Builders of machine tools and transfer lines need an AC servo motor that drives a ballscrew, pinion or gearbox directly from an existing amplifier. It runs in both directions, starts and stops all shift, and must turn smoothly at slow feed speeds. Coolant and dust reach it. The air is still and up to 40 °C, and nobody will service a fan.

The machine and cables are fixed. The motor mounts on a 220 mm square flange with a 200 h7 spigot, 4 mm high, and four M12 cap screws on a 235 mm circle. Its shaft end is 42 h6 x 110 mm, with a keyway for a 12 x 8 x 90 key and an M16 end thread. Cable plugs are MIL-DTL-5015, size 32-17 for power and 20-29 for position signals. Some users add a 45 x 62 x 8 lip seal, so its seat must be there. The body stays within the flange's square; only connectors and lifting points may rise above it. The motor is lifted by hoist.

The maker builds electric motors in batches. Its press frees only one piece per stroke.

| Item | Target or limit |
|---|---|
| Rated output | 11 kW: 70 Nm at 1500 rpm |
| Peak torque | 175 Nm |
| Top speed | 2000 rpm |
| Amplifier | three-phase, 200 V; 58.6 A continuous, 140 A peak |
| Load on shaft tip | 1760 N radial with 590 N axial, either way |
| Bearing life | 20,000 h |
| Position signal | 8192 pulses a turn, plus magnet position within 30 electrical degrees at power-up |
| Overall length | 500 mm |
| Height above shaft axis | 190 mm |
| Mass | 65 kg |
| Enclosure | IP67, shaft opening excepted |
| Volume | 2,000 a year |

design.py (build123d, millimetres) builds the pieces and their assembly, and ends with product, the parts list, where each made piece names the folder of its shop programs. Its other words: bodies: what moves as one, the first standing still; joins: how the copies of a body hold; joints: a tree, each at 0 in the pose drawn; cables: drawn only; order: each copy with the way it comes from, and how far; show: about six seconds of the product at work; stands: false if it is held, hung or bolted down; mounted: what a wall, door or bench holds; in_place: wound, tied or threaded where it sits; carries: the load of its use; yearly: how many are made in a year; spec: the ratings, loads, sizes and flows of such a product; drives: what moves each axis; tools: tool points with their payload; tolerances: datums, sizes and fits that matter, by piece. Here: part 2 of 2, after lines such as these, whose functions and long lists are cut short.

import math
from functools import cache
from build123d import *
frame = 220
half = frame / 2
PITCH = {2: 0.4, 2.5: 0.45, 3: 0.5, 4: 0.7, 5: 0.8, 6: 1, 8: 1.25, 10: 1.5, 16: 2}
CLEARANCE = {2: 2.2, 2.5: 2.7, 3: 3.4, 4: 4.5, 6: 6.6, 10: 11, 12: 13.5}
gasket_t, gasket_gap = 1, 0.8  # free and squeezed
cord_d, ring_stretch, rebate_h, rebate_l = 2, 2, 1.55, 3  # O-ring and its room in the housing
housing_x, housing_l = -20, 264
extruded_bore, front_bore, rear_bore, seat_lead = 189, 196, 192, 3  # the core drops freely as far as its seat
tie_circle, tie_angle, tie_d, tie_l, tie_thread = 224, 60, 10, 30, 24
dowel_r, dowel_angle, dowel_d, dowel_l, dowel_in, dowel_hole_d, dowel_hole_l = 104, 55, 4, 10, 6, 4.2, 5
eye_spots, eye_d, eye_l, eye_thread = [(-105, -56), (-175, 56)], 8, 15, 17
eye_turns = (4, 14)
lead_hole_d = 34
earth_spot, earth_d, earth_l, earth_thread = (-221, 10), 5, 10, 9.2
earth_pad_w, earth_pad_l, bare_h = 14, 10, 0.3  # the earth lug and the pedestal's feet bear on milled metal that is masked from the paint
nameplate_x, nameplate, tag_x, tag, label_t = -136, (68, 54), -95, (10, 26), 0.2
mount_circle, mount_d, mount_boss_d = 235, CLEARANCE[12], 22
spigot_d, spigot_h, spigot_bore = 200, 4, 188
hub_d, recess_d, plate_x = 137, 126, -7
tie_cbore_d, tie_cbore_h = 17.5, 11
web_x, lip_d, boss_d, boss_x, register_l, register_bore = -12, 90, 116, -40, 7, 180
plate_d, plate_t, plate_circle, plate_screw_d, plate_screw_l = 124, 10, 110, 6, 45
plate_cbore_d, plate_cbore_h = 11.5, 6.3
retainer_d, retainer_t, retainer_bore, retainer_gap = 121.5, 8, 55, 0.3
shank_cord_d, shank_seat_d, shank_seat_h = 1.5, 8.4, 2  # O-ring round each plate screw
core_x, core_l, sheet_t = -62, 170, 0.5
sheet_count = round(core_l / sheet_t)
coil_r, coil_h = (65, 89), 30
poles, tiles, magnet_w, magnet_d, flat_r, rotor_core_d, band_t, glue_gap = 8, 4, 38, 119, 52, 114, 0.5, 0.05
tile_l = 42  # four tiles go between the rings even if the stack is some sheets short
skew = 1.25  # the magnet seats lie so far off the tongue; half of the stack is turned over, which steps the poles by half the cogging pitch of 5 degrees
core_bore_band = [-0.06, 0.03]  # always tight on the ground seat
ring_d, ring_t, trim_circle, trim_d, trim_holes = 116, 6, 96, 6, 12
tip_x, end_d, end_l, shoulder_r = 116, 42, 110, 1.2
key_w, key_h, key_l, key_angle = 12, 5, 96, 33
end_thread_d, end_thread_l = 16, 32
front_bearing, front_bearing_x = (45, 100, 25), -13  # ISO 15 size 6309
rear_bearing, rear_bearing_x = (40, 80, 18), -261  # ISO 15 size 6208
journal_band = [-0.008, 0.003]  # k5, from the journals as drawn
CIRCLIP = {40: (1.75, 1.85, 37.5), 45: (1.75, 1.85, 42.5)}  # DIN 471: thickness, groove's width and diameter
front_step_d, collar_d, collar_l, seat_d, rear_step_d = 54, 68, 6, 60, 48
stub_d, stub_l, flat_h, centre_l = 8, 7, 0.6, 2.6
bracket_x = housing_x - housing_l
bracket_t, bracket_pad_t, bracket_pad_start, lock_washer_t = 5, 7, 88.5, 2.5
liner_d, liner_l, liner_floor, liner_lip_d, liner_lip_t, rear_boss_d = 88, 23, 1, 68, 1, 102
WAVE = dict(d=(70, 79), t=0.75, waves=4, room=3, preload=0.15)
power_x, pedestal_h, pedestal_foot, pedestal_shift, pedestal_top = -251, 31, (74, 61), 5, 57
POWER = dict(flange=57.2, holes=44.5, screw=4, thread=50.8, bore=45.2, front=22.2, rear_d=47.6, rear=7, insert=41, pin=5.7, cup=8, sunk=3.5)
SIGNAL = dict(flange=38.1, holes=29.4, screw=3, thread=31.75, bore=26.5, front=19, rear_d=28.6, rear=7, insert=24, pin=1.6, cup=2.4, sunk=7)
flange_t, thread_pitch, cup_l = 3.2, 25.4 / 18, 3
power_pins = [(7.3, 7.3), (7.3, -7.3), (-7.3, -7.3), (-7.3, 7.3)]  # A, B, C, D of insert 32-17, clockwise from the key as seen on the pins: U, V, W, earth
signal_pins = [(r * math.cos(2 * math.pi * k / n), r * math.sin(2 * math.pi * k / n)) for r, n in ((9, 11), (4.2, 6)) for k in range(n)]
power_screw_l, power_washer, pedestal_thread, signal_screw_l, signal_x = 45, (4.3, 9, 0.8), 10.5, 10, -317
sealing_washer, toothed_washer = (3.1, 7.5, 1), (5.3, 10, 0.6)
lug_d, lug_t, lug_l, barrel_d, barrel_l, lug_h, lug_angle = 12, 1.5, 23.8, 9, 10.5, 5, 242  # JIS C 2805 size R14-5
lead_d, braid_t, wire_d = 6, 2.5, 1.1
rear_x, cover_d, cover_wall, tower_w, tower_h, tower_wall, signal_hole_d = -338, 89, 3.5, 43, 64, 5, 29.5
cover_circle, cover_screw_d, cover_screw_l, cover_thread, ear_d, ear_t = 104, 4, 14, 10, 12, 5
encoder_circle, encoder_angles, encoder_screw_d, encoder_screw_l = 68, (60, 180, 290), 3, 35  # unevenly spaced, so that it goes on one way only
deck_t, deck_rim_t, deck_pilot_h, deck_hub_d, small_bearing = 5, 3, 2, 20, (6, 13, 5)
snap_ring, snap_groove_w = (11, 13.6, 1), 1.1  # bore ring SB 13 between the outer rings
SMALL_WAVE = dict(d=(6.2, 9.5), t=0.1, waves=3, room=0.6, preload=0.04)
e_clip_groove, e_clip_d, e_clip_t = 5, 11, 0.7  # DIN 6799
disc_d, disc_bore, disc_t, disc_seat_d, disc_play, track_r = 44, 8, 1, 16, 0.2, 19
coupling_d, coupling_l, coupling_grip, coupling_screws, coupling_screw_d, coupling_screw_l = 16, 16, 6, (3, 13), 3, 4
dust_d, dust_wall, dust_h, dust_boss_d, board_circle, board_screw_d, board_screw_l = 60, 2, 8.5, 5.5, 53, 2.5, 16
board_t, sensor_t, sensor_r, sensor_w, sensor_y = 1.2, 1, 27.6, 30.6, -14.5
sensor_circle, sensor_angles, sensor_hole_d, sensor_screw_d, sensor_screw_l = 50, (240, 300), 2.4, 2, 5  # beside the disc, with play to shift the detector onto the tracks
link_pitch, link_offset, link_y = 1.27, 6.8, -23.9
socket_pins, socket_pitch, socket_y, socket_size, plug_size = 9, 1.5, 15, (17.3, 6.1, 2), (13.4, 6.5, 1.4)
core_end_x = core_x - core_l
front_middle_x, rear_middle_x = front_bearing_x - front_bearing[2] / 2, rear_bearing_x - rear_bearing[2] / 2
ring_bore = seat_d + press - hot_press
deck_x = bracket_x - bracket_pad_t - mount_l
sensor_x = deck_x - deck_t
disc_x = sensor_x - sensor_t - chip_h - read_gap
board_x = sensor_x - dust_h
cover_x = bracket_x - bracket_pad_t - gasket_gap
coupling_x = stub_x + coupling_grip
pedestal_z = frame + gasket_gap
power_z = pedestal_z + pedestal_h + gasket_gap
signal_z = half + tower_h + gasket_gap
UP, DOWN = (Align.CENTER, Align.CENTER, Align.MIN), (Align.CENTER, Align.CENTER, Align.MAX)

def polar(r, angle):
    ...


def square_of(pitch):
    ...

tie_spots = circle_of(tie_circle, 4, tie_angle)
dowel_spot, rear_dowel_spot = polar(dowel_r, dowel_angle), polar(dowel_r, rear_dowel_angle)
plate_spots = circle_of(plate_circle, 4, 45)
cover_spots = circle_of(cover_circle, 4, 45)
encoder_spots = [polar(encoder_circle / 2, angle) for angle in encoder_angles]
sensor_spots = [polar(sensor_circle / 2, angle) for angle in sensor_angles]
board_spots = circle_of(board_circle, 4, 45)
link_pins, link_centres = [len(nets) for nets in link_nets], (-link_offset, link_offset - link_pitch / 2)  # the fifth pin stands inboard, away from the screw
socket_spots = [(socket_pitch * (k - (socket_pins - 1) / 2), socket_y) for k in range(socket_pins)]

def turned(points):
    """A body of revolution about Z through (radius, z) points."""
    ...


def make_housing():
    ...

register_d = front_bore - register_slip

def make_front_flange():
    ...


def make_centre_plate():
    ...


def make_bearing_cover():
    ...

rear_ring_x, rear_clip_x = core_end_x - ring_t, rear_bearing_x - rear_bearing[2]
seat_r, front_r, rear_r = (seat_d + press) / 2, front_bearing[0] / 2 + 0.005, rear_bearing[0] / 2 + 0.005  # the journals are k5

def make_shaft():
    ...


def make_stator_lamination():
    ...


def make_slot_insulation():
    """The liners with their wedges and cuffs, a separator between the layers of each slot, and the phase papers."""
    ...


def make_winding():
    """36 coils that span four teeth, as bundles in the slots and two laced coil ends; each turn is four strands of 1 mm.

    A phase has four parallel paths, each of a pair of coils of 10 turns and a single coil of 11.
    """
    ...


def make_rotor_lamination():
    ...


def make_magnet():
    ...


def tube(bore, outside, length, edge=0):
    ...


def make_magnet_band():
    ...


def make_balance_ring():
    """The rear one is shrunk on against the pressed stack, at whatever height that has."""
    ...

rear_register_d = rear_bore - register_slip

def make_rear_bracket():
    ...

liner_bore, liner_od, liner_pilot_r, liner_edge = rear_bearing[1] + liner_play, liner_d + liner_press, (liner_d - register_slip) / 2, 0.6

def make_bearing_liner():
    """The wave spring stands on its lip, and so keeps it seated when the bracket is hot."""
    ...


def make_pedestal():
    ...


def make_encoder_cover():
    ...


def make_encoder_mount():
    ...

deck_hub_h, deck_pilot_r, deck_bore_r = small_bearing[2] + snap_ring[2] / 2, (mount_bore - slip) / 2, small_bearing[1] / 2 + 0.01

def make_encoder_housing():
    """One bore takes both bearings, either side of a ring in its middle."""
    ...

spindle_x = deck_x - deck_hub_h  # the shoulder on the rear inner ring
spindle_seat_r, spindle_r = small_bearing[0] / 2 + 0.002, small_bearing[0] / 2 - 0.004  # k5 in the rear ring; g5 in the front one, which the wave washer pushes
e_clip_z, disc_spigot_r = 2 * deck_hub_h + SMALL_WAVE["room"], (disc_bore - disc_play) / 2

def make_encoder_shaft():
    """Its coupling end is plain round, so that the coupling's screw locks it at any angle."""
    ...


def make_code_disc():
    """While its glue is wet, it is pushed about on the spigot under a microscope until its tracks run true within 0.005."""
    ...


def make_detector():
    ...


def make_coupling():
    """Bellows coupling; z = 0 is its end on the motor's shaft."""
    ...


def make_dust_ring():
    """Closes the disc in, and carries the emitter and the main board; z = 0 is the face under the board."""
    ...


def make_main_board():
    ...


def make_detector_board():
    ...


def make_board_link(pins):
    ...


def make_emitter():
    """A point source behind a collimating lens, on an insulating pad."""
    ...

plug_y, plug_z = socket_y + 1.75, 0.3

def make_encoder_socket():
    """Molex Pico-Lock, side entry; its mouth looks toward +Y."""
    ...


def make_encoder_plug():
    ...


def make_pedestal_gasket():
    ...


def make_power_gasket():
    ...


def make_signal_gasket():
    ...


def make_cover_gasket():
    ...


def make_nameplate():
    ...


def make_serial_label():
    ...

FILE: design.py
# ---- Bought parts
insert_face, ledge_z = 6.5, (-4, -1)


def ledge(r, h):
    """The collar by which an insert or a contact is held."""
    return [(r, ledge_z[0]), (r + h, ledge_z[0]), (r + h, ledge_z[1]), (r, ledge_z[1])]


def make_receptacle_shell(size):
    """MS3102E box receptacle; z = 0 is the underside of its flange."""
    r, top = size["thread"] / 2, flange_t + size["front"]
    crests = [top - 2.5 - thread_pitch * k for k in range(int((size["front"] - 5) / thread_pitch))]
    thread = [p for z in crests[::-1] for p in ((r - 0.5, z - thread_pitch / 2), (r, z - 0.4), (r, z + 0.4))]
    with BuildPart() as shell:
        with BuildSketch():
            RectangleRounded(size["flange"], size["flange"], 4.5)
            Circle(size["insert"] / 2, mode=Mode.SUBTRACT)
            with Locations(*square_of(size["holes"])):
                Circle(CLEARANCE[size["screw"]] / 2, mode=Mode.SUBTRACT)
        extrude(amount=flange_t)
        add(turned([(size["insert"] / 2, -size["rear"]), (size["rear_d"] / 2, -size["rear"]), (size["rear_d"] / 2, 1), (r - 0.5, 1), *thread, (r - 0.9, top - 1.8), (r - 0.9, top, 0.4),
                    (size["bore"] / 2, top), (size["bore"] / 2, insert_face), (size["insert"] / 2, insert_face), *ledge(size["insert"] / 2, 0.8)[::-1]]))
        with Locations((0, size["bore"] / 2 - 0.4, insert_face)):  # polarising key
            Box(2.4, 2, top - insert_face - 1.5, align=UP)
    return shell.part


def make_receptacle_insert(size, pins):
    with BuildPart() as insert:
        add(turned([(0, -size["rear"]), (size["insert"] / 2, -size["rear"]), *ledge(size["insert"] / 2, 0.8), (size["insert"] / 2, insert_face), (0, insert_face)]))
        with Locations(*pins):
            add(make_contact(size), mode=Mode.SUBTRACT)
    return insert.part


def make_contact(size):
    r, cup, tip, back = size["pin"] / 2, size["cup"] / 2, flange_t + size["front"] - size["sunk"], -size["rear"]
    return turned([(0, tip), (r, tip, 0.9 * r), *ledge(r, cup - r)[::-1], (r, back), (cup, back), (cup, back - cup_l), (0, back - cup_l)])


def make_eyebolt():
    """JIS B 1168, M8."""
    with BuildPart() as bolt:
        add(turned([(0, -eye_l), (eye_d / 2 - 0.7, -eye_l), (eye_d / 2, 0.7 - eye_l), (eye_d / 2, 0), (8, 0), (8, 5.5, 3), (0, 6.6)]))
        with Locations(Location((0, 0, 17), (90, 0, 0))):
            Torus(13.15, 3.15)
        fillet(bolt.edges().filter_by(GeomType.BSPLINE), 2)
    return bolt.part


def shank(d, length):
    tip = min(0.12 * d, 0.6)
    return [(0, -length), (d / 2 - tip, -length), (d / 2, tip - length), (d / 2, 0)]


@cache
def make_cap_screw(d, length):
    head, key = {3: (5.5, 2.5), 4: (7, 3), 5: (8.5, 4), 6: (10, 5), 10: (16, 8)}[d]
    with BuildPart() as screw:
        add(turned([*shank(d, length), (head / 2, 0), (head / 2, 0.9 * d), (head / 2 - 0.09 * d, d), (0, d)]))
        with BuildSketch(Plane.XY.offset(d)):
            RegularPolygon(key / 2, 6, major_radius=False)
        extrude(amount=-0.55 * d, mode=Mode.SUBTRACT)
    return screw.part


@cache
def make_pan_screw(d, length):
    head, high = {2: (4, 1.6), 2.5: (5, 2.1), 3: (5.6, 2.4), 4: (8, 3.1)}[d]
    with BuildPart() as screw:
        add(turned([*shank(d, length), (head / 2, 0), (head / 2, high, 0.55 * high), (0, high)]))
        with BuildSketch(Plane.XY.offset(high)):
            for turn in (0, 90):
                Rectangle(0.52 * head, 0.12 * head, rotation=turn)
        extrude(amount=-0.6 * high, mode=Mode.SUBTRACT)
    return screw.part


@cache
def make_set_screw(d, length):
    with BuildPart() as screw:
        add(turned([*shank(d, length), (0, 0)]))
        with BuildSketch():
            RegularPolygon(d / 4, 6, major_radius=False)
        extrude(amount=-d / 2, mode=Mode.SUBTRACT)
    return screw.part


def make_lock_washer():
    return tube(tie_d + 0.2, 16, lock_washer_t)


@cache
def make_sealing_washer():
    return tube(*sealing_washer)


@cache
def make_power_washer():
    return tube(*power_washer)


def make_toothed_washer():
    return tube(*toothed_washer)


@cache
def make_dowel():
    with BuildPart() as pin:
        Cylinder(dowel_d / 2, dowel_l, align=UP)
        chamfer(pin.edges().filter_by(GeomType.CIRCLE), 0.4)
    return pin.part


def raceway(size, gap):
    """Where a bearing's two parts meet: the inner ring's shoulders, and between them the groove of its balls."""
    r, middle, ball = size[0] / 2 + 0.16 * (size[1] - size[0]) + gap, size[2] / 2, 0.3 * (size[1] - size[0])
    groove = [(r, middle - 0.4 * ball), (r - 0.3 * ball, middle, 0.45 * ball), (r, middle + 0.4 * ball)]
    return r, groove


def make_inner_ring(size):
    r, width, edge, (split, groove) = size[0] / 2, size[2], size[1] / 80, raceway(size, 0)
    return turned([(r + edge, 0), (split, 0), *groove, (split, width), (r + edge, width), (r, width - edge), (r, edge)])


def make_outer_ring(size):
    """The outer ring with the balls and the two seals, which lie a little below its faces."""
    r, width, edge, (split, balls) = size[1] / 2, size[2], size[1] / 80, raceway(size, 0.03)
    land, sunk = r - 0.13 * (size[1] - size[0]), 0.3
    return turned([(split, sunk), (land, sunk), (land, 0), (r - edge, 0), (r, edge), (r, width - edge), (r - edge, width), (land, width), (land, width - sunk), (split, width - sunk), *balls[::-1]])


def make_circlip(shaft_d):
    t, r = CIRCLIP[shaft_d][0], CIRCLIP[shaft_d][2] / 2
    with BuildPart() as clip:
        with BuildSketch():
            with Locations((0, -1)):
                Circle(r + 0.08 * shaft_d)
            with Locations((0, r + 2.5)):
                RectangleRounded(14, 7, 2.5)
            Circle(r, mode=Mode.SUBTRACT)
            Rectangle(2, shaft_d, align=(Align.CENTER, Align.MIN), mode=Mode.SUBTRACT)
            with Locations((-4, r + 3), (4, r + 3)):
                Circle(1.25, mode=Mode.SUBTRACT)
        extrude(amount=t)
    return clip.part


def make_snap_ring():
    with BuildPart() as ring:
        add(tube(*snap_ring))
        Box(3, snap_ring[1], 4, align=(Align.CENTER, Align.MIN, Align.CENTER), mode=Mode.SUBTRACT)
    return ring.part


def make_e_clip():
    """Open toward -Y."""
    with BuildPart() as clip:
        add(tube(e_clip_groove, e_clip_d, e_clip_t))
        Box(0.82 * e_clip_groove, e_clip_d, 4, align=(Align.CENTER, Align.MAX, Align.CENTER), mode=Mode.SUBTRACT)
    return clip.part


def make_wave_spring(size):
    """A split wave spring as it sits; free, it is twice as high"""
    swing = (size["room"] + 2 * size["preload"] - size["t"]) / 2
    with BuildPart() as spring:
        edges = [Edge.make_spline([(*polar(d / 2, a), swing * (1 - math.cos(math.radians(size["waves"] * a)))) for a in range(25, 381, 5)]) for d in size["d"]]
        add(Solid.extrude(Face.make_surface_from_curves(*edges), (0, 0, size["t"])))
    return spring.part


@cache
def make_o_ring(bore, cord=cord_d):
    """As it sits on its register or shank."""
    with BuildPart() as ring:
        Torus((bore + cord) / 2, cord / 2)
    return ring.part


def make_lead_sleeve():
    r = lead_hole_d / 2
    return turned([(r - 2, -14), (r + 0.2, -14), (r + 0.2, 0), (r + 1.5, 0), (r + 1.5, 1), (r - 2, 1, 0.8)])


def make_earth_lug():
    with BuildPart() as lug:
        with BuildSketch():
            Circle(lug_d / 2)
            Rectangle(lug_l - barrel_l + 1, barrel_d - 1, align=(Align.MIN, Align.CENTER))
            Circle(earth_d / 2 + 0.15, mode=Mode.SUBTRACT)
        extrude(amount=lug_t)
        with BuildSketch(Plane.YZ.offset(lug_l - barrel_l)):
            with Locations((0, lug_h)):
                Circle(barrel_d / 2)
        extrude(amount=barrel_l)
    return lug.part


# ---- Placing
def at(x, spot=(0, 0), turn=0):
    """On the motor's axis or beside it, with Z toward the shaft's tip."""
    return Pos(x, spot[0], half + spot[1]) * Location(Plane.YZ) * Rot(0, 0, turn)


def behind(x, spot=(0, 0)):
    """The same with Z toward the rear."""
    return at(x, spot) * Rot(0, 180, 0)


def rotor_at(x, turn=0):
    return at(x, turn=key_angle + turn)


def rotor_sheet_at(k):
    """The front half of the stack is turned over about its tongue."""
    return rotor_at(core_end_x + sheet_t * k) if k < sheet_count / 2 else rotor_at(core_end_x + sheet_t * (k + 1)) * Rot(0, 180, 0)


def tile_angle(pole, k):
    return 360 / poles * pole + (skew if k < tiles / 2 else -skew)


if __name__ == "__main__":
    stator_sheet, rotor_sheet, magnet, balance_ring = make_stator_lamination(), make_rotor_lamination(), make_magnet(), make_balance_ring()
    tie_screw, plate_screw, lock_washer = make_cap_screw(tie_d, tie_l), make_cap_screw(plate_screw_d, plate_screw_l), make_lock_washer()
    small_inner, small_outer = make_inner_ring(small_bearing), make_outer_ring(small_bearing)
    power_contact, signal_contact = make_contact(POWER), make_contact(SIGNAL)
    power_at, signal_at = Pos(power_x, 0, power_z), Pos(signal_x, 0, signal_z)
    sunk = (gasket_t + gasket_gap) / 2
    assembly = Compound(children=[
        at(housing_x) * make_housing(),  # Housing-1
        at(0) * make_front_flange(),  # Front flange-1
        at(plate_x) * make_centre_plate(),  # Centre plate-1
        at(boss_x - retainer_gap) * make_bearing_cover(),  # Bearing cover-1
        at(bracket_x) * make_rear_bracket(),  # Rear bracket-1
        at(bracket_x + liner_floor) * make_bearing_liner(),  # Bearing liner-1
        *[at(-tie_cbore_h, spot) * tie_screw for spot in tie_spots],  # Frame screw
        *[behind(bracket_x - bracket_pad_t - lock_washer_t, spot) * tie_screw for spot in tie_spots],  # Frame screw
        *[behind(bracket_x - bracket_pad_t, spot) * lock_washer for spot in tie_spots],  # Lock washer
        *[at(plate_x + plate_t - plate_cbore_h, spot) * plate_screw for spot in plate_spots],  # Plate screw
        *[at(plate_x - shank_seat_h / 2, spot) * make_o_ring(plate_screw_d, shank_cord_d) for spot in plate_spots],  # Screw O-ring
        *[place * make_dowel() for place in (at(housing_x - dowel_in, dowel_spot), behind(bracket_x + dowel_in, rear_dowel_spot))],  # Dowel
        at(housing_x - rebate_l / 2) * make_o_ring(register_d),  # Front O-ring-1
        at(bracket_x + rebate_l / 2) * make_o_ring(rear_register_d),  # Rear O-ring-1
        *[at(core_end_x + sheet_t * k) * stator_sheet for k in range(sheet_count)],  # Stator lamination
        at(core_end_x) * make_slot_insulation(),  # Slot insulation-1
        at(core_end_x) * make_winding(),  # Stator winding-1
        rotor_at(0) * make_shaft(),  # Shaft-1
        *[rotor_sheet_at(k) * rotor_sheet for k in range(sheet_count)],  # Rotor lamination
        *[rotor_at(core_end_x + core_l / tiles * (k + 0.5) - tile_l / 2, tile_angle(pole, k)) * magnet for pole in range(poles) for k in range(tiles)],  # Magnet
        rotor_at(core_end_x) * make_magnet_band(),  # Magnet band-1
        *[rotor_at(x) * balance_ring for x in (core_x, rear_ring_x)],  # Balance ring
        rotor_at(front_bearing_x - front_bearing[2]) * make_inner_ring(front_bearing),  # Front bearing inner ring-1
        at(front_bearing_x - front_bearing[2]) * make_outer_ring(front_bearing),  # Front bearing outer ring-1
        rotor_at(rear_clip_x) * make_inner_ring(rear_bearing),  # Rear bearing inner ring-1
        at(rear_clip_x) * make_outer_ring(rear_bearing),  # Rear bearing outer ring-1
        rotor_at(front_bearing_x) * make_circlip(front_bearing[0]),  # Front circlip-1
        rotor_at(rear_clip_x - CIRCLIP[rear_bearing[0]][0]) * make_circlip(rear_bearing[0]),  # Rear circlip-1
        at(rear_clip_x - WAVE["room"] - WAVE["preload"]) * make_wave_spring(WAVE),  # Wave spring-1
        rotor_at(coupling_x) * make_coupling(),  # Coupling-1
        *[rotor_at(coupling_x - z) * Pos(0, r + coupling_screw_l) * Rot(-90, 0, 0) * make_set_screw(coupling_screw_d, coupling_screw_l) for z, r in zip(coupling_screws, (stub_d / 2 - flat_h, spindle_r))],  # Coupling screw
        at(deck_x) * make_encoder_mount(),  # Encoder mount-1
        at(deck_x) * make_encoder_housing(),  # Encoder housing-1
        *[behind(deck_x - deck_rim_t, spot) * make_cap_screw(encoder_screw_d, encoder_screw_l) for spot in encoder_spots],  # Encoder screw
        *[rotor_at(x) * small_inner for x in (spindle_x, deck_x + snap_ring[2] / 2)],  # Encoder bearing inner ring
        *[at(x) * small_outer for x in (spindle_x, deck_x + snap_ring[2] / 2)],  # Encoder bearing outer ring
        at(deck_x - snap_ring[2] / 2) * make_snap_ring(),  # Encoder snap ring-1
        rotor_at(spindle_x) * make_encoder_shaft(),  # Encoder shaft-1
        rotor_at(deck_x + deck_hub_h - SMALL_WAVE["preload"]) * make_wave_spring(SMALL_WAVE),  # Encoder wave washer-1
        rotor_at(spindle_x + e_clip_z) * make_e_clip(),  # Encoder E-clip-1
        rotor_at(disc_x - disc_t) * make_code_disc(),  # Code disc-1
        behind(sensor_x) * make_detector_board(),  # Detector board-1
        *[behind(sensor_x - sensor_t) * Pos(*spot) * make_pan_screw(sensor_screw_d, sensor_screw_l) for spot in sensor_spots],  # Detector screw
        behind(sensor_x - sensor_t, (0, -track_r)) * make_detector(),  # Detector-1
        behind(sensor_x - sensor_t) * Pos(link_centres[0], link_y) * make_board_link(link_pins[0]),  # Board link-1
        behind(sensor_x - sensor_t) * Pos(link_centres[1], link_y) * make_board_link(link_pins[1]),  # Five-pin board link-1
        at(board_x) * make_dust_ring(),  # Dust ring-1
        at(board_x, (0, -track_r)) * make_emitter(),  # Emitter-1
        behind(board_x) * make_main_board(),  # Main board-1
        *[behind(board_x - board_t, spot) * make_pan_screw(board_screw_d, board_screw_l) for spot in board_spots],  # Board screw
        behind(board_x - board_t) * make_encoder_socket(),  # Encoder socket-1
        behind(board_x - board_t) * make_encoder_plug(),  # Encoder plug-1
        at(cover_x + gasket_gap - sunk) * make_cover_gasket(),  # Cover gasket-1
        at(cover_x) * make_encoder_cover(),  # Encoder cover-1
        *[behind(cover_x - ear_t, spot) * make_cap_screw(cover_screw_d, cover_screw_l) for spot in cover_spots],  # Cover screw
        signal_at * Pos(0, 0, -sunk) * make_signal_gasket(),  # Signal gasket-1
        signal_at * make_receptacle_shell(SIGNAL),  # Signal receptacle-1
        signal_at * make_receptacle_insert(SIGNAL, signal_pins),  # Signal insert-1
        *[signal_at * Pos(*spot) * signal_contact for spot in signal_pins],  # Signal contact
        *[signal_at * Pos(*spot, flange_t) * make_sealing_washer() for spot in square_of(SIGNAL["holes"])],  # Sealing washer
        *[signal_at * Pos(*spot, flange_t + sealing_washer[2]) * make_pan_screw(SIGNAL["screw"], signal_screw_l) for spot in square_of(SIGNAL["holes"])],  # Signal screw
        Pos(power_x, 0, frame) * make_lead_sleeve(),  # Lead sleeve-1
        Pos(*earth_spot, frame - bare_h) * Rot(0, 0, lug_angle) * make_earth_lug(),  # Earth lug-1
        Pos(*earth_spot, frame - bare_h + lug_t) * make_toothed_washer(),  # Toothed washer-1
        Pos(*earth_spot, frame - bare_h + lug_t + toothed_washer[2]) * make_cap_screw(earth_d, earth_l),  # Earth screw-1
        Pos(power_x, 0, pedestal_z - sunk) * make_pedestal_gasket(),  # Pedestal gasket-1
        Pos(power_x, 0, pedestal_z) * make_pedestal(),  # Pedestal-1
        power_at * Pos(0, 0, -sunk) * make_power_gasket(),  # Power gasket-1
        power_at * make_receptacle_shell(POWER),  # Power receptacle-1
        power_at * make_receptacle_insert(POWER, power_pins),  # Power insert-1
        *[power_at * Pos(*spot) * power_contact for spot in power_pins],  # Power contact
        *[power_at * Pos(*spot, flange_t) * make_power_washer() for spot in square_of(POWER["holes"])],  # Power washer
        *[power_at * Pos(*spot, flange_t + power_washer[2]) * make_pan_screw(POWER["screw"], power_screw_l) for spot in square_of(POWER["holes"])],  # Power screw
        *[Pos(*spot, frame) * Rot(0, 0, turn) * make_eyebolt() for spot, turn in zip(eye_spots, eye_turns)],  # Eyebolt
        Pos(nameplate_x, 0, frame) * make_nameplate(),  # Nameplate-1
        Pos(tag_x, 0, frame) * make_serial_label(),  # Serial label-1
    ])


def copies(name, count, first=1):
    return [f"{name}-{k}" for k in range(first, first + count)]


def made(folder, material, finish, **more):
    return {"folder": folder, "material": material, "finish": finish, **more}


def bought(name, material, finish, grams=None, **more):
    return {"bought": name, "material": material, "finish": finish, **({"grams": grams} if grams else {}), **more}


def fits(*rounds):
    """Round faces about Z, each as (radius, z, band)."""
    return {"features": [{"at": [r, 0, z], "size": band} for r, z, band in rounds]}


def put(names, way, travel):
    return {"put": [names] if isinstance(names, str) else names, "from": list(way), "travel": travel}


def stack(names):
    return [{"put": names[:1]}, *(put(name, FRONT, 2) for name in names[1:])]


def across(angle):
    """The direction square to the shaft at that angle of the rotor."""
    return [0, *polar(1, key_angle + angle)]


FRONT, REAR, TOP = (1, 0, 0), (-1, 0, 0), (0, 0, 1)
BLACK = "black paint"
stator_sheets, rotor_sheets, magnets = copies("Stator lamination", sheet_count), copies("Rotor lamination", sheet_count), copies("Magnet", poles * tiles)
circlips = ["Front circlip-1", "Rear circlip-1"]
board_links = ["Board link-1", "Five-pin board link-1"]
power_unit = ["Power receptacle-1", "Power insert-1", *copies("Power contact", len(power_pins))]
signal_unit = ["Signal receptacle-1", "Signal insert-1", *copies("Signal contact", len(signal_pins))]
power_name, signal_name = "MS3102E32-17P sealed receptacle, 4 pins, 80 A, 500 V", "MS3102E20-29P sealed receptacle, 17 pins, 13 A"
front_bearing_name = "ball bearing 6309-2RS C3, 45 x 100 x 25, with polyurea motor grease for 160 C"
rear_bearing_name = "ball bearing 6208-2RS C3, 40 x 80 x 18, with polyurea motor grease for 160 C"
small_bearing_name = "ball bearing 686ZZ P5, 6 x 13 x 5, with grease for 150 C"
used_pins = sorted((p for p in signal_pins if p[0] < 2), key=lambda p: -p[1])[:socket_pins]

# The cables' points are (x, y, height over the axis), each with its direction.
FALLING, bend_r = (0, 0, -1), 3 * lead_d + 1
cup_z, loop_x, loop_z = power_z - half - POWER["rear"] - cup_l, core_end_x - coil_h - lead_d / 2 - 0.5, 74


def cable(d, colour, points):
    return {"d": d, "finish": f"{colour} rubber", "through": [["frame", [x, y, half + z], list(Vector(way).normalized())] for (x, y, z), way in points]}


def into_coil(x, y, z, side, lean):
    """The foot of a service loop, and the quarter turn from there into the coil end."""
    forward, up = polar(1, 90 - lean)
    return [((x, y, z), (0, side, 0)), ((x + bend_r * forward, y + side * bend_r, z + bend_r * up), (forward, 0, up))]


def outer_lead(x, y):
    side = math.copysign(1, y)
    return [((power_x + x, y, cup_z), FALLING), ((power_x - abs(x) - 1.9, y, rear_bore / 2), (-0.32, 0, -1)), ((loop_x, y, loop_z), FALLING),
            *into_coil(loop_x, y + side * bend_r, loop_z - bend_r, side, 17)]


def middle_lead(x, y):
    """Passes between the other two, and loops behind them."""
    back = loop_x - lead_d - 1
    return [((power_x + x, y, cup_z), FALLING), ((power_x, -1.5, half + 1), (-0.55, 0.25, -0.8)), ((power_x - 10, 0, rear_bore / 2), (-0.52, 0, -0.85)),
            ((back + 2, 1, loop_z), (-0.2, 0.15, -0.95)), ((back, bend_r + 3, loop_z - bend_r), (0, 1, 0)), *into_coil(back, 2 * bend_r, loop_z - bend_r, 1, 90)]

def earth_braid(x, y):
    """Coils half round the three leads inside the pedestal."""
    way = polar(1, lug_angle)
    turn = [((power_x + polar(r, a)[0], polar(r, a)[1], half + z), (*polar(1, a + 90), -0.08)) for r, a, z in ((23.5, 185, 12), (21, 270, 7))]
    return [((power_x + x, y, cup_z), FALLING), ((power_x + x - 8, y, cup_z - 9), (-1, 0, -0.2)), *turn,
            ((earth_spot[0] + lug_l * way[0], earth_spot[1] + lug_l * way[1], half - bare_h + lug_h), (-way[0], -way[1], 0))]


def encoder_wire(socket, pin):
    """Folds once in the cover's tower, so that the cover comes off far enough to reach the plug."""
    r, x, y, top = 4.5, board_x - board_t - socket_size[2] / 2, -socket[0], signal_z - half - SIGNAL["rear"] - cup_l
    fold_x, low = cover_x - 9, top - 3 * r
    return [((x, y, plug_y + plug_size[1] / 2), TOP), ((x, y, low - r), TOP), ((x + r, y, low), FRONT), ((fold_x, y, low), FRONT), ((fold_x + r, y, low + r), TOP), ((fold_x, y, low + 2 * r), REAR),
            ((signal_x + pin[0] + r, pin[1], low + 2 * r), REAR), ((signal_x + pin[0], pin[1], top), TOP)]


product = {
    "name": "AC servo motor, 11 kW, 220 mm flange",
    "yearly": 2000,
    "pieces": {
        "Housing": made("housing", "aluminium 6063-T6", BLACK),
        "Front flange": made("front_flange", "aluminium A356", "aluminium", inside=BLACK),  # its cast faces are black and only the turned ones bright
        "Centre plate": made("centre_plate", "aluminium A380", "aluminium"),
        "Bearing cover": made("bearing_cover", "steel C45", "blackened steel"),
        "Rear bracket": made("rear_bracket", "aluminium A356", BLACK),
        "Bearing liner": made("bearing_liner", "steel C45", "steel"),
        "Shaft": made("shaft", "steel C45", "steel"),
        "Stator lamination": made("stator_lamination", "electrical steel M400-50A", "steel"),
        "Rotor lamination": made("rotor_lamination", "electrical steel M400-50A", "steel"),
        "Balance ring": made("balance_ring", "stainless steel 303", "stainless steel"),
        "Pedestal": made("pedestal", "aluminium A380", BLACK),
        "Encoder cover": made("encoder_cover", "aluminium A380", BLACK),
        "Encoder mount": made("encoder_mount", "aluminium 6061-T6", "aluminium"),
        "Encoder housing": made("encoder_housing", "aluminium 6061-T6", "aluminium"),
        "Encoder shaft": made("encoder_shaft", "stainless steel 303", "stainless steel"),
        "Dust ring": made("dust_ring", "PBT-GF30 V0", "black plastic"),
        "Main board": made("main_board", "FR4", "green plastic"),
        "Detector board": made("detector_board", "FR4", "green plastic"),
        "Pedestal gasket": made("pedestal_gasket", "rubber NBR", "black rubber"),
        "Power gasket": made("power_gasket", "rubber NBR", "black rubber"),
        "Signal gasket": made("signal_gasket", "rubber NBR", "black rubber"),
        "Cover gasket": made("cover_gasket", "rubber NBR", "black rubber"),
        "Nameplate": made("nameplate", "PET", "white plastic"),
        "Serial label": made("serial_label", "PET", "white plastic"),
        "Stator winding": bought("enamelled copper wire 1.0 mm, class F, wound as a three-phase motor winding 200 V 58.6 A", "copper", "copper", 6300),
        "Slot insulation": bought("aramid slot liners, wedges, layer separators and phase papers 0.25 mm, class F", "aramid paper", "#e8dcb0 plastic", 110, flexible=True),
        "Magnet": bought("NdFeB magnet tile N38SH, 42 x 38 x 7.5, nickel plated", "NdFeB", "nickel", 77),
        "Magnet band": bought("glass-fibre banding tape with epoxy, class F", "glass fibre", "#d8cf9a plastic", 60),
        "Front bearing inner ring": bought(front_bearing_name, "bearing steel 100Cr6", "steel", 215),
        "Front bearing outer ring": bought(front_bearing_name, "bearing steel 100Cr6", "steel", 625),
        "Rear bearing inner ring": bought(rear_bearing_name, "bearing steel 100Cr6", "steel", 115),
        "Rear bearing outer ring": bought(rear_bearing_name, "bearing steel 100Cr6", "steel", 255),
        "Encoder bearing inner ring": bought(small_bearing_name, "bearing steel 100Cr6", "steel", 0.9),
        "Encoder bearing outer ring": bought(small_bearing_name, "bearing steel 100Cr6", "steel", 1.8),
        "Encoder snap ring": bought("snap ring for bores SB 13, 13.6 x 1", "spring steel", "blackened steel", flexible=True),
        "Encoder wave washer": bought("bearing preload wave washer 9.5 x 6.2 x 0.1, 3 waves, free height 1.05, 10 N at 0.6 mm", "spring steel", "blackened steel", flexible=True),
        "Encoder E-clip": {"bought": f"DIN6799 {e_clip_groove}"},
        "Front circlip": bought("circlip DIN 471 45 x 1.75", "spring steel", "blackened steel", flexible=True),
        "Rear circlip": bought("circlip DIN 471 40 x 1.75", "spring steel", "blackened steel", flexible=True),
        "Wave spring": bought("bearing preload wave spring 79 x 70 x 0.75, 4 waves, free height 6, 200 N at 3 mm", "spring steel", "blackened steel", flexible=True),
        "Front O-ring": {"bought": f"ORING {front_bore - ring_stretch}x{cord_d}"},
        "Rear O-ring": {"bought": f"ORING {rear_bore - ring_stretch}x{cord_d}"},
        "Screw O-ring": {"bought": f"ORING {plate_screw_d}x{shank_cord_d}"},
        "Coupling": bought("bellows coupling 16 x 16, bores 8 and 6", "stainless steel 304", "stainless steel", 12,
                           threads=[{"male": False, "d": coupling_screw_d, "pitch": PITCH[coupling_screw_d], "from": [0, coupling_d / 2, -z], "to": [0, r, -z]} for z, r in zip(coupling_screws, (stub_d / 2, small_bearing[0] / 2))]),
        "Code disc": bought("chrome-on-glass code disc 44 x 8 x 1: 2048 lines, index, and commutation tracks U, V, W for 8 poles", "glass", "clear", 4),
        "Detector": bought("six-channel phased-array encoder sensor with reticle, A B Z x4 and U V W, optoQFN 5 x 5, 5 V, rated to 120 C", "epoxy", "black plastic", 0.1),
        "Emitter": bought("collimated infrared LED for encoders, TO-46 with lens, beam within 2 degrees, 850 nm, 50 mA, rated to 125 C", "steel DC01", "nickel", 0.3),
        "Board link": bought("board stacking header, 4 pins at 1.27 mm, rated to 125 C", "brass", "brass", 0.2),
        "Five-pin board link": bought("board stacking header, 5 pins at 1.27 mm, rated to 125 C", "brass", "brass", 0.25),
        "Encoder socket": bought("Molex Pico-Lock 504050-0991 socket, 9 pins, keyed, rated to 150 C", "PA6-GF30 V0", "black plastic", 0.4),
        "Encoder plug": bought("Molex Pico-Lock 504051-0901 plug, 9 pins, keyed, rated to 150 C", "PA6-GF30 V0", "black plastic", 0.3),
        "Power receptacle": bought(power_name, "aluminium", "#55595e paint", 45, inside=BLACK),
        "Power insert": bought(power_name, "rubber CR", "black rubber", 24),
        "Power contact": bought(power_name, "brass", "chrome", 8),
        "Signal receptacle": bought(signal_name, "aluminium", BLACK, 18),
        "Signal insert": bought(signal_name, "rubber CR", "black rubber", 8),
        "Signal contact": bought(signal_name, "brass", "chrome", 0.6),
        "Lead sleeve": bought("flanged sleeve grommet 34 x 30 x 14", "silicone", "black rubber"),
        "Earth lug": bought("crimp ring terminal R14-5, 14 mm2, M5", "copper", "tin", 6),
        "Eyebolt": bought("eyebolt JIS B 1168 M8", "mild steel S235", "zinc steel", 33, threads=[{"male": True, "d": eye_d, "pitch": PITCH[eye_d], "from": [0, 0, 0], "to": [0, 0, -eye_l]}]),
        "Lock washer": bought("spring washer DIN 7980 M10", "spring steel", "blackened steel"),
        "Toothed washer": bought("toothed lock washer DIN 6798 A 5.3", "spring steel", "zinc steel"),
        "Sealing washer": bought("bonded sealing washer M3, steel with an NBR lip, 7.5 x 1", "steel DC01", "zinc steel"),
        "Dowel": {"bought": f"ISO2338 {dowel_d}x{dowel_l}"},
        "Frame screw": {"bought": f"ISO4762 M{tie_d}x{tie_l}", "finish": "blackened steel"},
        "Plate screw": {"bought": f"ISO4762 M{plate_screw_d}x{plate_screw_l}", "finish": "blackened steel"},
        "Cover screw": {"bought": f"ISO4762 M{cover_screw_d}x{cover_screw_l}", "finish": "blackened steel"},
        "Encoder screw": {"bought": f"ISO4762 M{encoder_screw_d}x{encoder_screw_l}"},
        "Earth screw": {"bought": f"ISO4762 M{earth_d}x{earth_l}"},
        "Coupling screw": {"bought": f"ISO4026 M{coupling_screw_d}x{coupling_screw_l}"},
        "Power washer": {"bought": f"ISO7089 M{POWER['screw']}", "finish": "blackened steel"},
        "Power screw": {"bought": f"ISO7045 M{POWER['screw']}x{power_screw_l}", "finish": "blackened steel"},
        "Signal screw": {"bought": f"ISO7045 M{SIGNAL['screw']}x{signal_screw_l}", "finish": "blackened steel"},
        "Board screw": {"bought": f"ISO7045 M{board_screw_d}x{board_screw_l}"},
        "Detector screw": {"bought": f"ISO7045 M{sensor_screw_d}x{sensor_screw_l}"},
    },
    "tolerances": {
        "Shaft": fits((end_d / 2, tip_x - end_l / 2, "h6"), (front_r, front_middle_x, journal_band), (rear_r, rear_middle_x, journal_band)),
        "Rotor lamination": fits((seat_d / 2, sheet_t / 2, core_bore_band)),
        "Balance ring": fits((ring_bore / 2, ring_t / 2, "JS7")),
        "Front flange": fits((spigot_d / 2, spigot_h / 2, "h7")),
        "Rear bracket": fits((liner_d / 2, liner_l / 2, "JS6")),
        "Bearing liner": fits((liner_od / 2, liner_l / 2, "js6"), (liner_bore / 2, liner_l / 2, "H6")),
    },
    "bodies": {
        "frame": ["Housing-1"],
        "rotor": ["Shaft-1", *rotor_sheets, *magnets, "Magnet band-1", *copies("Balance ring", 2), "Front bearing inner ring-1", "Rear bearing inner ring-1", *circlips,
                  "Coupling-1", *copies("Coupling screw", 2), "Encoder shaft-1", "Code disc-1", *copies("Encoder bearing inner ring", 2), "Encoder wave washer-1", "Encoder E-clip-1"],
    },
    # Every screw without a lock washer goes in with thread locker, but for the power receptacle's, which carry earth.
    "joins": [
        *([a, b, "glue"] for names in (stator_sheets, rotor_sheets) for a, b in zip(names, names[1:])),  # bonding varnish on the strip
        *([name, "Housing-1", "press"] for name in stator_sheets),  # shrunk in
        *([name, "Shaft-1", "press"] for name in (*rotor_sheets, *copies("Balance ring", 2), "Front bearing inner ring-1", "Rear bearing inner ring-1")),
        ["Slot insulation-1", stator_sheets[0], "glue"], ["Stator winding-1", "Slot insulation-1", "glue"],  # the resin bonds them along the whole core
        *([name, rotor_sheets[(2 * (k % tiles) + 1) * sheet_count // (2 * tiles)], "glue"] for k, name in enumerate(magnets)),
        *(["Magnet band-1", name, "glue"] for name in magnets[::tiles]),
        *([name, "Shaft-1", "snap"] for name in circlips),
        ["Bearing liner-1", "Rear bracket-1", "press"], ["Dowel-1", "Housing-1", "press"], ["Dowel-2", "Housing-1", "press"], ["Lead sleeve-1", "Housing-1", "press"],
        *([name, "Encoder housing-1", "glue"] for name in copies("Encoder bearing outer ring", 2)),
        ["Encoder bearing inner ring-1", "Encoder shaft-1", "press"], ["Encoder snap ring-1", "Encoder housing-1", "snap"], ["Encoder E-clip-1", "Encoder shaft-1", "snap"],
        ["Code disc-1", "Encoder shaft-1", "glue"],
        *([link, board, "solder"] for link in board_links for board in ("Detector board-1", "Main board-1")),
        ["Detector-1", "Detector board-1", "solder"], ["Emitter-1", "Main board-1", "solder"], ["Encoder socket-1", "Main board-1", "solder"],
        ["Encoder plug-1", "Encoder socket-1", "press"],  # a friction lock that a finger undoes
        ["Front O-ring-1", "Front flange-1", "press"], ["Rear O-ring-1", "Rear bracket-1", "press"],  # stretched on
        ["Nameplate-1", "Housing-1", "glue"], ["Serial label-1", "Housing-1", "glue"],
    ],
    "joints": [{"name": "shaft", "type": "hinge", "on": "frame", "moves": "rotor", "at": [0, 0, half], "axis": [1, 0, 0]}],
    # With 31 turns in series it gives 1.3 Nm/A when warm: 70 Nm within 58.6 A, 175 Nm within 140 A. 2000 rpm is 12000 degrees a second.
    "drives": [{"joint": "shaft", "by": ["Stator winding-1", "Magnet-1"], "rated": 70, "peak": 175, "speed": 12000, "brake": False}],
    "tools": [{"on": "Shaft-1", "at": [tip_x, 0, half], "payload_kg": 180}],  # no weight, but the allowed pull of 1760 N across the shaft's end
    # Power: three phases, 200 V, 58.6 A rated and 140 A peak, from the amplifier to pins A, B and C of the power receptacle, and on
    #   14 mm2 leads to the winding, whose star point lies in the rear coil end. The leads are laced to the coil end; their loops let
    #   the receptacle be lifted for soldering. Pin D goes by a sleeved flat braid of 14 mm2 to the earth lug, which lies on a bare milled
    #   pad of the housing. The pedestal's bare collars bond it and the receptacle's shell to the housing.
    # Encoder: 5 V, 0.15 A, from the amplifier through the signal receptacle, nine wires of 0.2 mm2 and the plug to the main board:
    #   5 V, 0 V, three pairs from its line driver, and frame ground. The detector reads A, B, index and the disc's tracks U, V and W,
    #   and the two board links bring all six to the main board. For 0.3 s after power-up a timer switches U, V and W onto the pairs,
    #   which gives the poles' position within 30 electrical degrees; then A, B and index follow, and the index makes it exact.
    #   All of its parts are rated to 120 deg C or more, on a frame that reaches 100.
    # The amplifier holds the driver and the overload protection; fuses and the stop contactor lie ahead of it.
    # This version has no brake, fan or thermistor.
    "cables": [
        cable(lead_d, "red", outer_lead(*power_pins[0])), cable(lead_d, "white", middle_lead(*power_pins[1])), cable(lead_d, "blue", outer_lead(*power_pins[2])),
        cable(braid_t, "green", earth_braid(*power_pins[3])),
        *(cable(wire_d, colour, encoder_wire(socket, pin))
          for socket, pin, colour in zip(socket_spots, used_pins, ("red", "black", "blue", "white", "yellow", "white", "orange", "white", "green"))),
    ],
    "order": [
        {"group": "stator", "steps": [*stack(stator_sheets), {"put": ["Slot insulation-1"], "in_place": "threaded"}, {"put": ["Stator winding-1"], "in_place": "wound"}]},  # liners are pushed in, and ready coils drawn in
        {"group": "rotor core", "steps": stack(rotor_sheets)},
        {"group": "rotor", "steps": [
            {"put": ["Shaft-1"]}, put("Balance ring-1", REAR, 250), put("@rotor core", REAR, 245), put("Balance ring-2", REAR, 75),
            *(put(magnets[pole * tiles + k], across(tile_angle(pole, k)), 10) for pole in range(poles) for k in range(tiles)),
            {"put": ["Magnet band-1"], "in_place": "wound"},
            put("Bearing cover-1", FRONT, 165), put(["Front bearing inner ring-1", "Front bearing outer ring-1"], FRONT, 155), put("Front circlip-1", FRONT, 135),
            put(["Rear bearing inner ring-1", "Rear bearing outer ring-1"], REAR, 45), put("Rear circlip-1", REAR, 25),
            put("Front flange-1", FRONT, 160), put(copies("Screw O-ring", 4), FRONT, 15), put("Centre plate-1", FRONT, 130), put(copies("Plate screw", 4), FRONT, 55), put("Front O-ring-1", REAR, 300)]},
        {"group": "rear end", "steps": [{"put": ["Rear bracket-1"]}, put("Bearing liner-1", FRONT, 30), put("Wave spring-1", FRONT, 30), put("Rear O-ring-1", FRONT, 30)]},
        {"group": "spindle", "steps": [{"put": ["Encoder shaft-1"]}, put(["Encoder bearing inner ring-1", "Encoder bearing outer ring-1"], FRONT, 25)]},
        {"group": "read head", "steps": [{"put": ["Detector board-1"]}, put("Detector-1", REAR, 5), put(board_links, REAR, 10)]},
        {"group": "encoder", "steps": [
            {"put": ["Encoder housing-1"]}, put("Encoder snap ring-1", FRONT, 10), put("@spindle", REAR, 25), put(["Encoder bearing inner ring-2", "Encoder bearing outer ring-2"], FRONT, 20),
            put("Encoder wave washer-1", FRONT, 12), put("Encoder E-clip-1", across(90), 15),
            put("@read head", REAR, 15), put("Code disc-1", REAR, 15), put(copies("Detector screw", 2), REAR, 10),  # tightened once the detector is on the tracks
            put("Dust ring-1", REAR, 20), put("Emitter-1", REAR, 10), put("Main board-1", REAR, 10), put("Encoder socket-1", REAR, 10), put(copies("Board screw", 4), REAR, 20)]},
        {"group": "cover", "steps": [{"put": ["Encoder cover-1"]}, put("Signal gasket-1", TOP, 10), put(signal_unit, TOP, 20), put(copies("Sealing washer", 4), TOP, 20), put(copies("Signal screw", 4), TOP, 15)]},
        {"put": ["Housing-1"]}, put("Dowel-1", FRONT, 10), put("Dowel-2", REAR, 10), put("@stator", FRONT, 250),
        put("@rear end", REAR, 45), put(copies("Lock washer", 4), REAR, 10), put(copies("Frame screw", 4, 5), REAR, 35),
        # A guide sleeve reaches through the bracket's bore and the stator onto the shaft's neck, and keeps the magnets off the teeth until bearing and register are in.
        put("@rotor", FRONT, 300), put(copies("Frame screw", 4), FRONT, 45), put("Coupling-1", REAR, 10), put("Coupling screw-1", across(90), 10),
        put("Lead sleeve-1", TOP, 20), put("Earth lug-1", TOP, 10), put("Toothed washer-1", TOP, 10), put("Earth screw-1", TOP, 15),
        put("Pedestal gasket-1", TOP, 15), put("Pedestal-1", TOP, 15), put("Power gasket-1", TOP, 10), put(power_unit, TOP, 20), put(copies("Power washer", 4), TOP, 25), put(copies("Power screw", 4), TOP, 50),
        put("Encoder mount-1", REAR, 30), put("@encoder", REAR, 20), put(copies("Encoder screw", 3), REAR, 40), put("Encoder plug-1", TOP, 10),
        # Phasing: direct current locks the rotor, the encoder's shaft is turned by its slot to the edge of U, and this screw is tightened through the mount's window.
        put("Coupling screw-2", across(90), 40),
        put("Cover gasket-1", REAR, 45), put("@cover", REAR, 50), put(copies("Cover screw", 4), REAR, 45),
        put(copies("Eyebolt", 2), TOP, 20), put(["Nameplate-1", "Serial label-1"], TOP, 5),
    ],
    "show": [{"move": {"shaft": 90}, "seconds": 1}, {"move": {"shaft": -90}, "seconds": 1.4}, {"move": {"shaft": 720}, "seconds": 3.6, "steady": True}],
    "stands": False,
    "mounted": ["Front flange-1"],
    "carries": [{"on": ["Shaft-1"], "newtons": 1760}],
    "spec": {
        "size": [tip_x - rear_x, frame, 278], "grams": 57500, "volts": 200, "watts": 11000, "ip": 67,  # all but the shaft's opening, which only the bearing's seals close
        "mates": [["Front flange-1", f"PCD {mount_circle}"], ["Shaft-1", f"M{end_thread_d}"]],
        "loads": [{"on": "Shaft-1", "newtons": 590, "way": [-1, 0, 0], "at": [tip_x, 0, half]}, {"joint": "shaft", "newton_metres": 175}],
    },
}
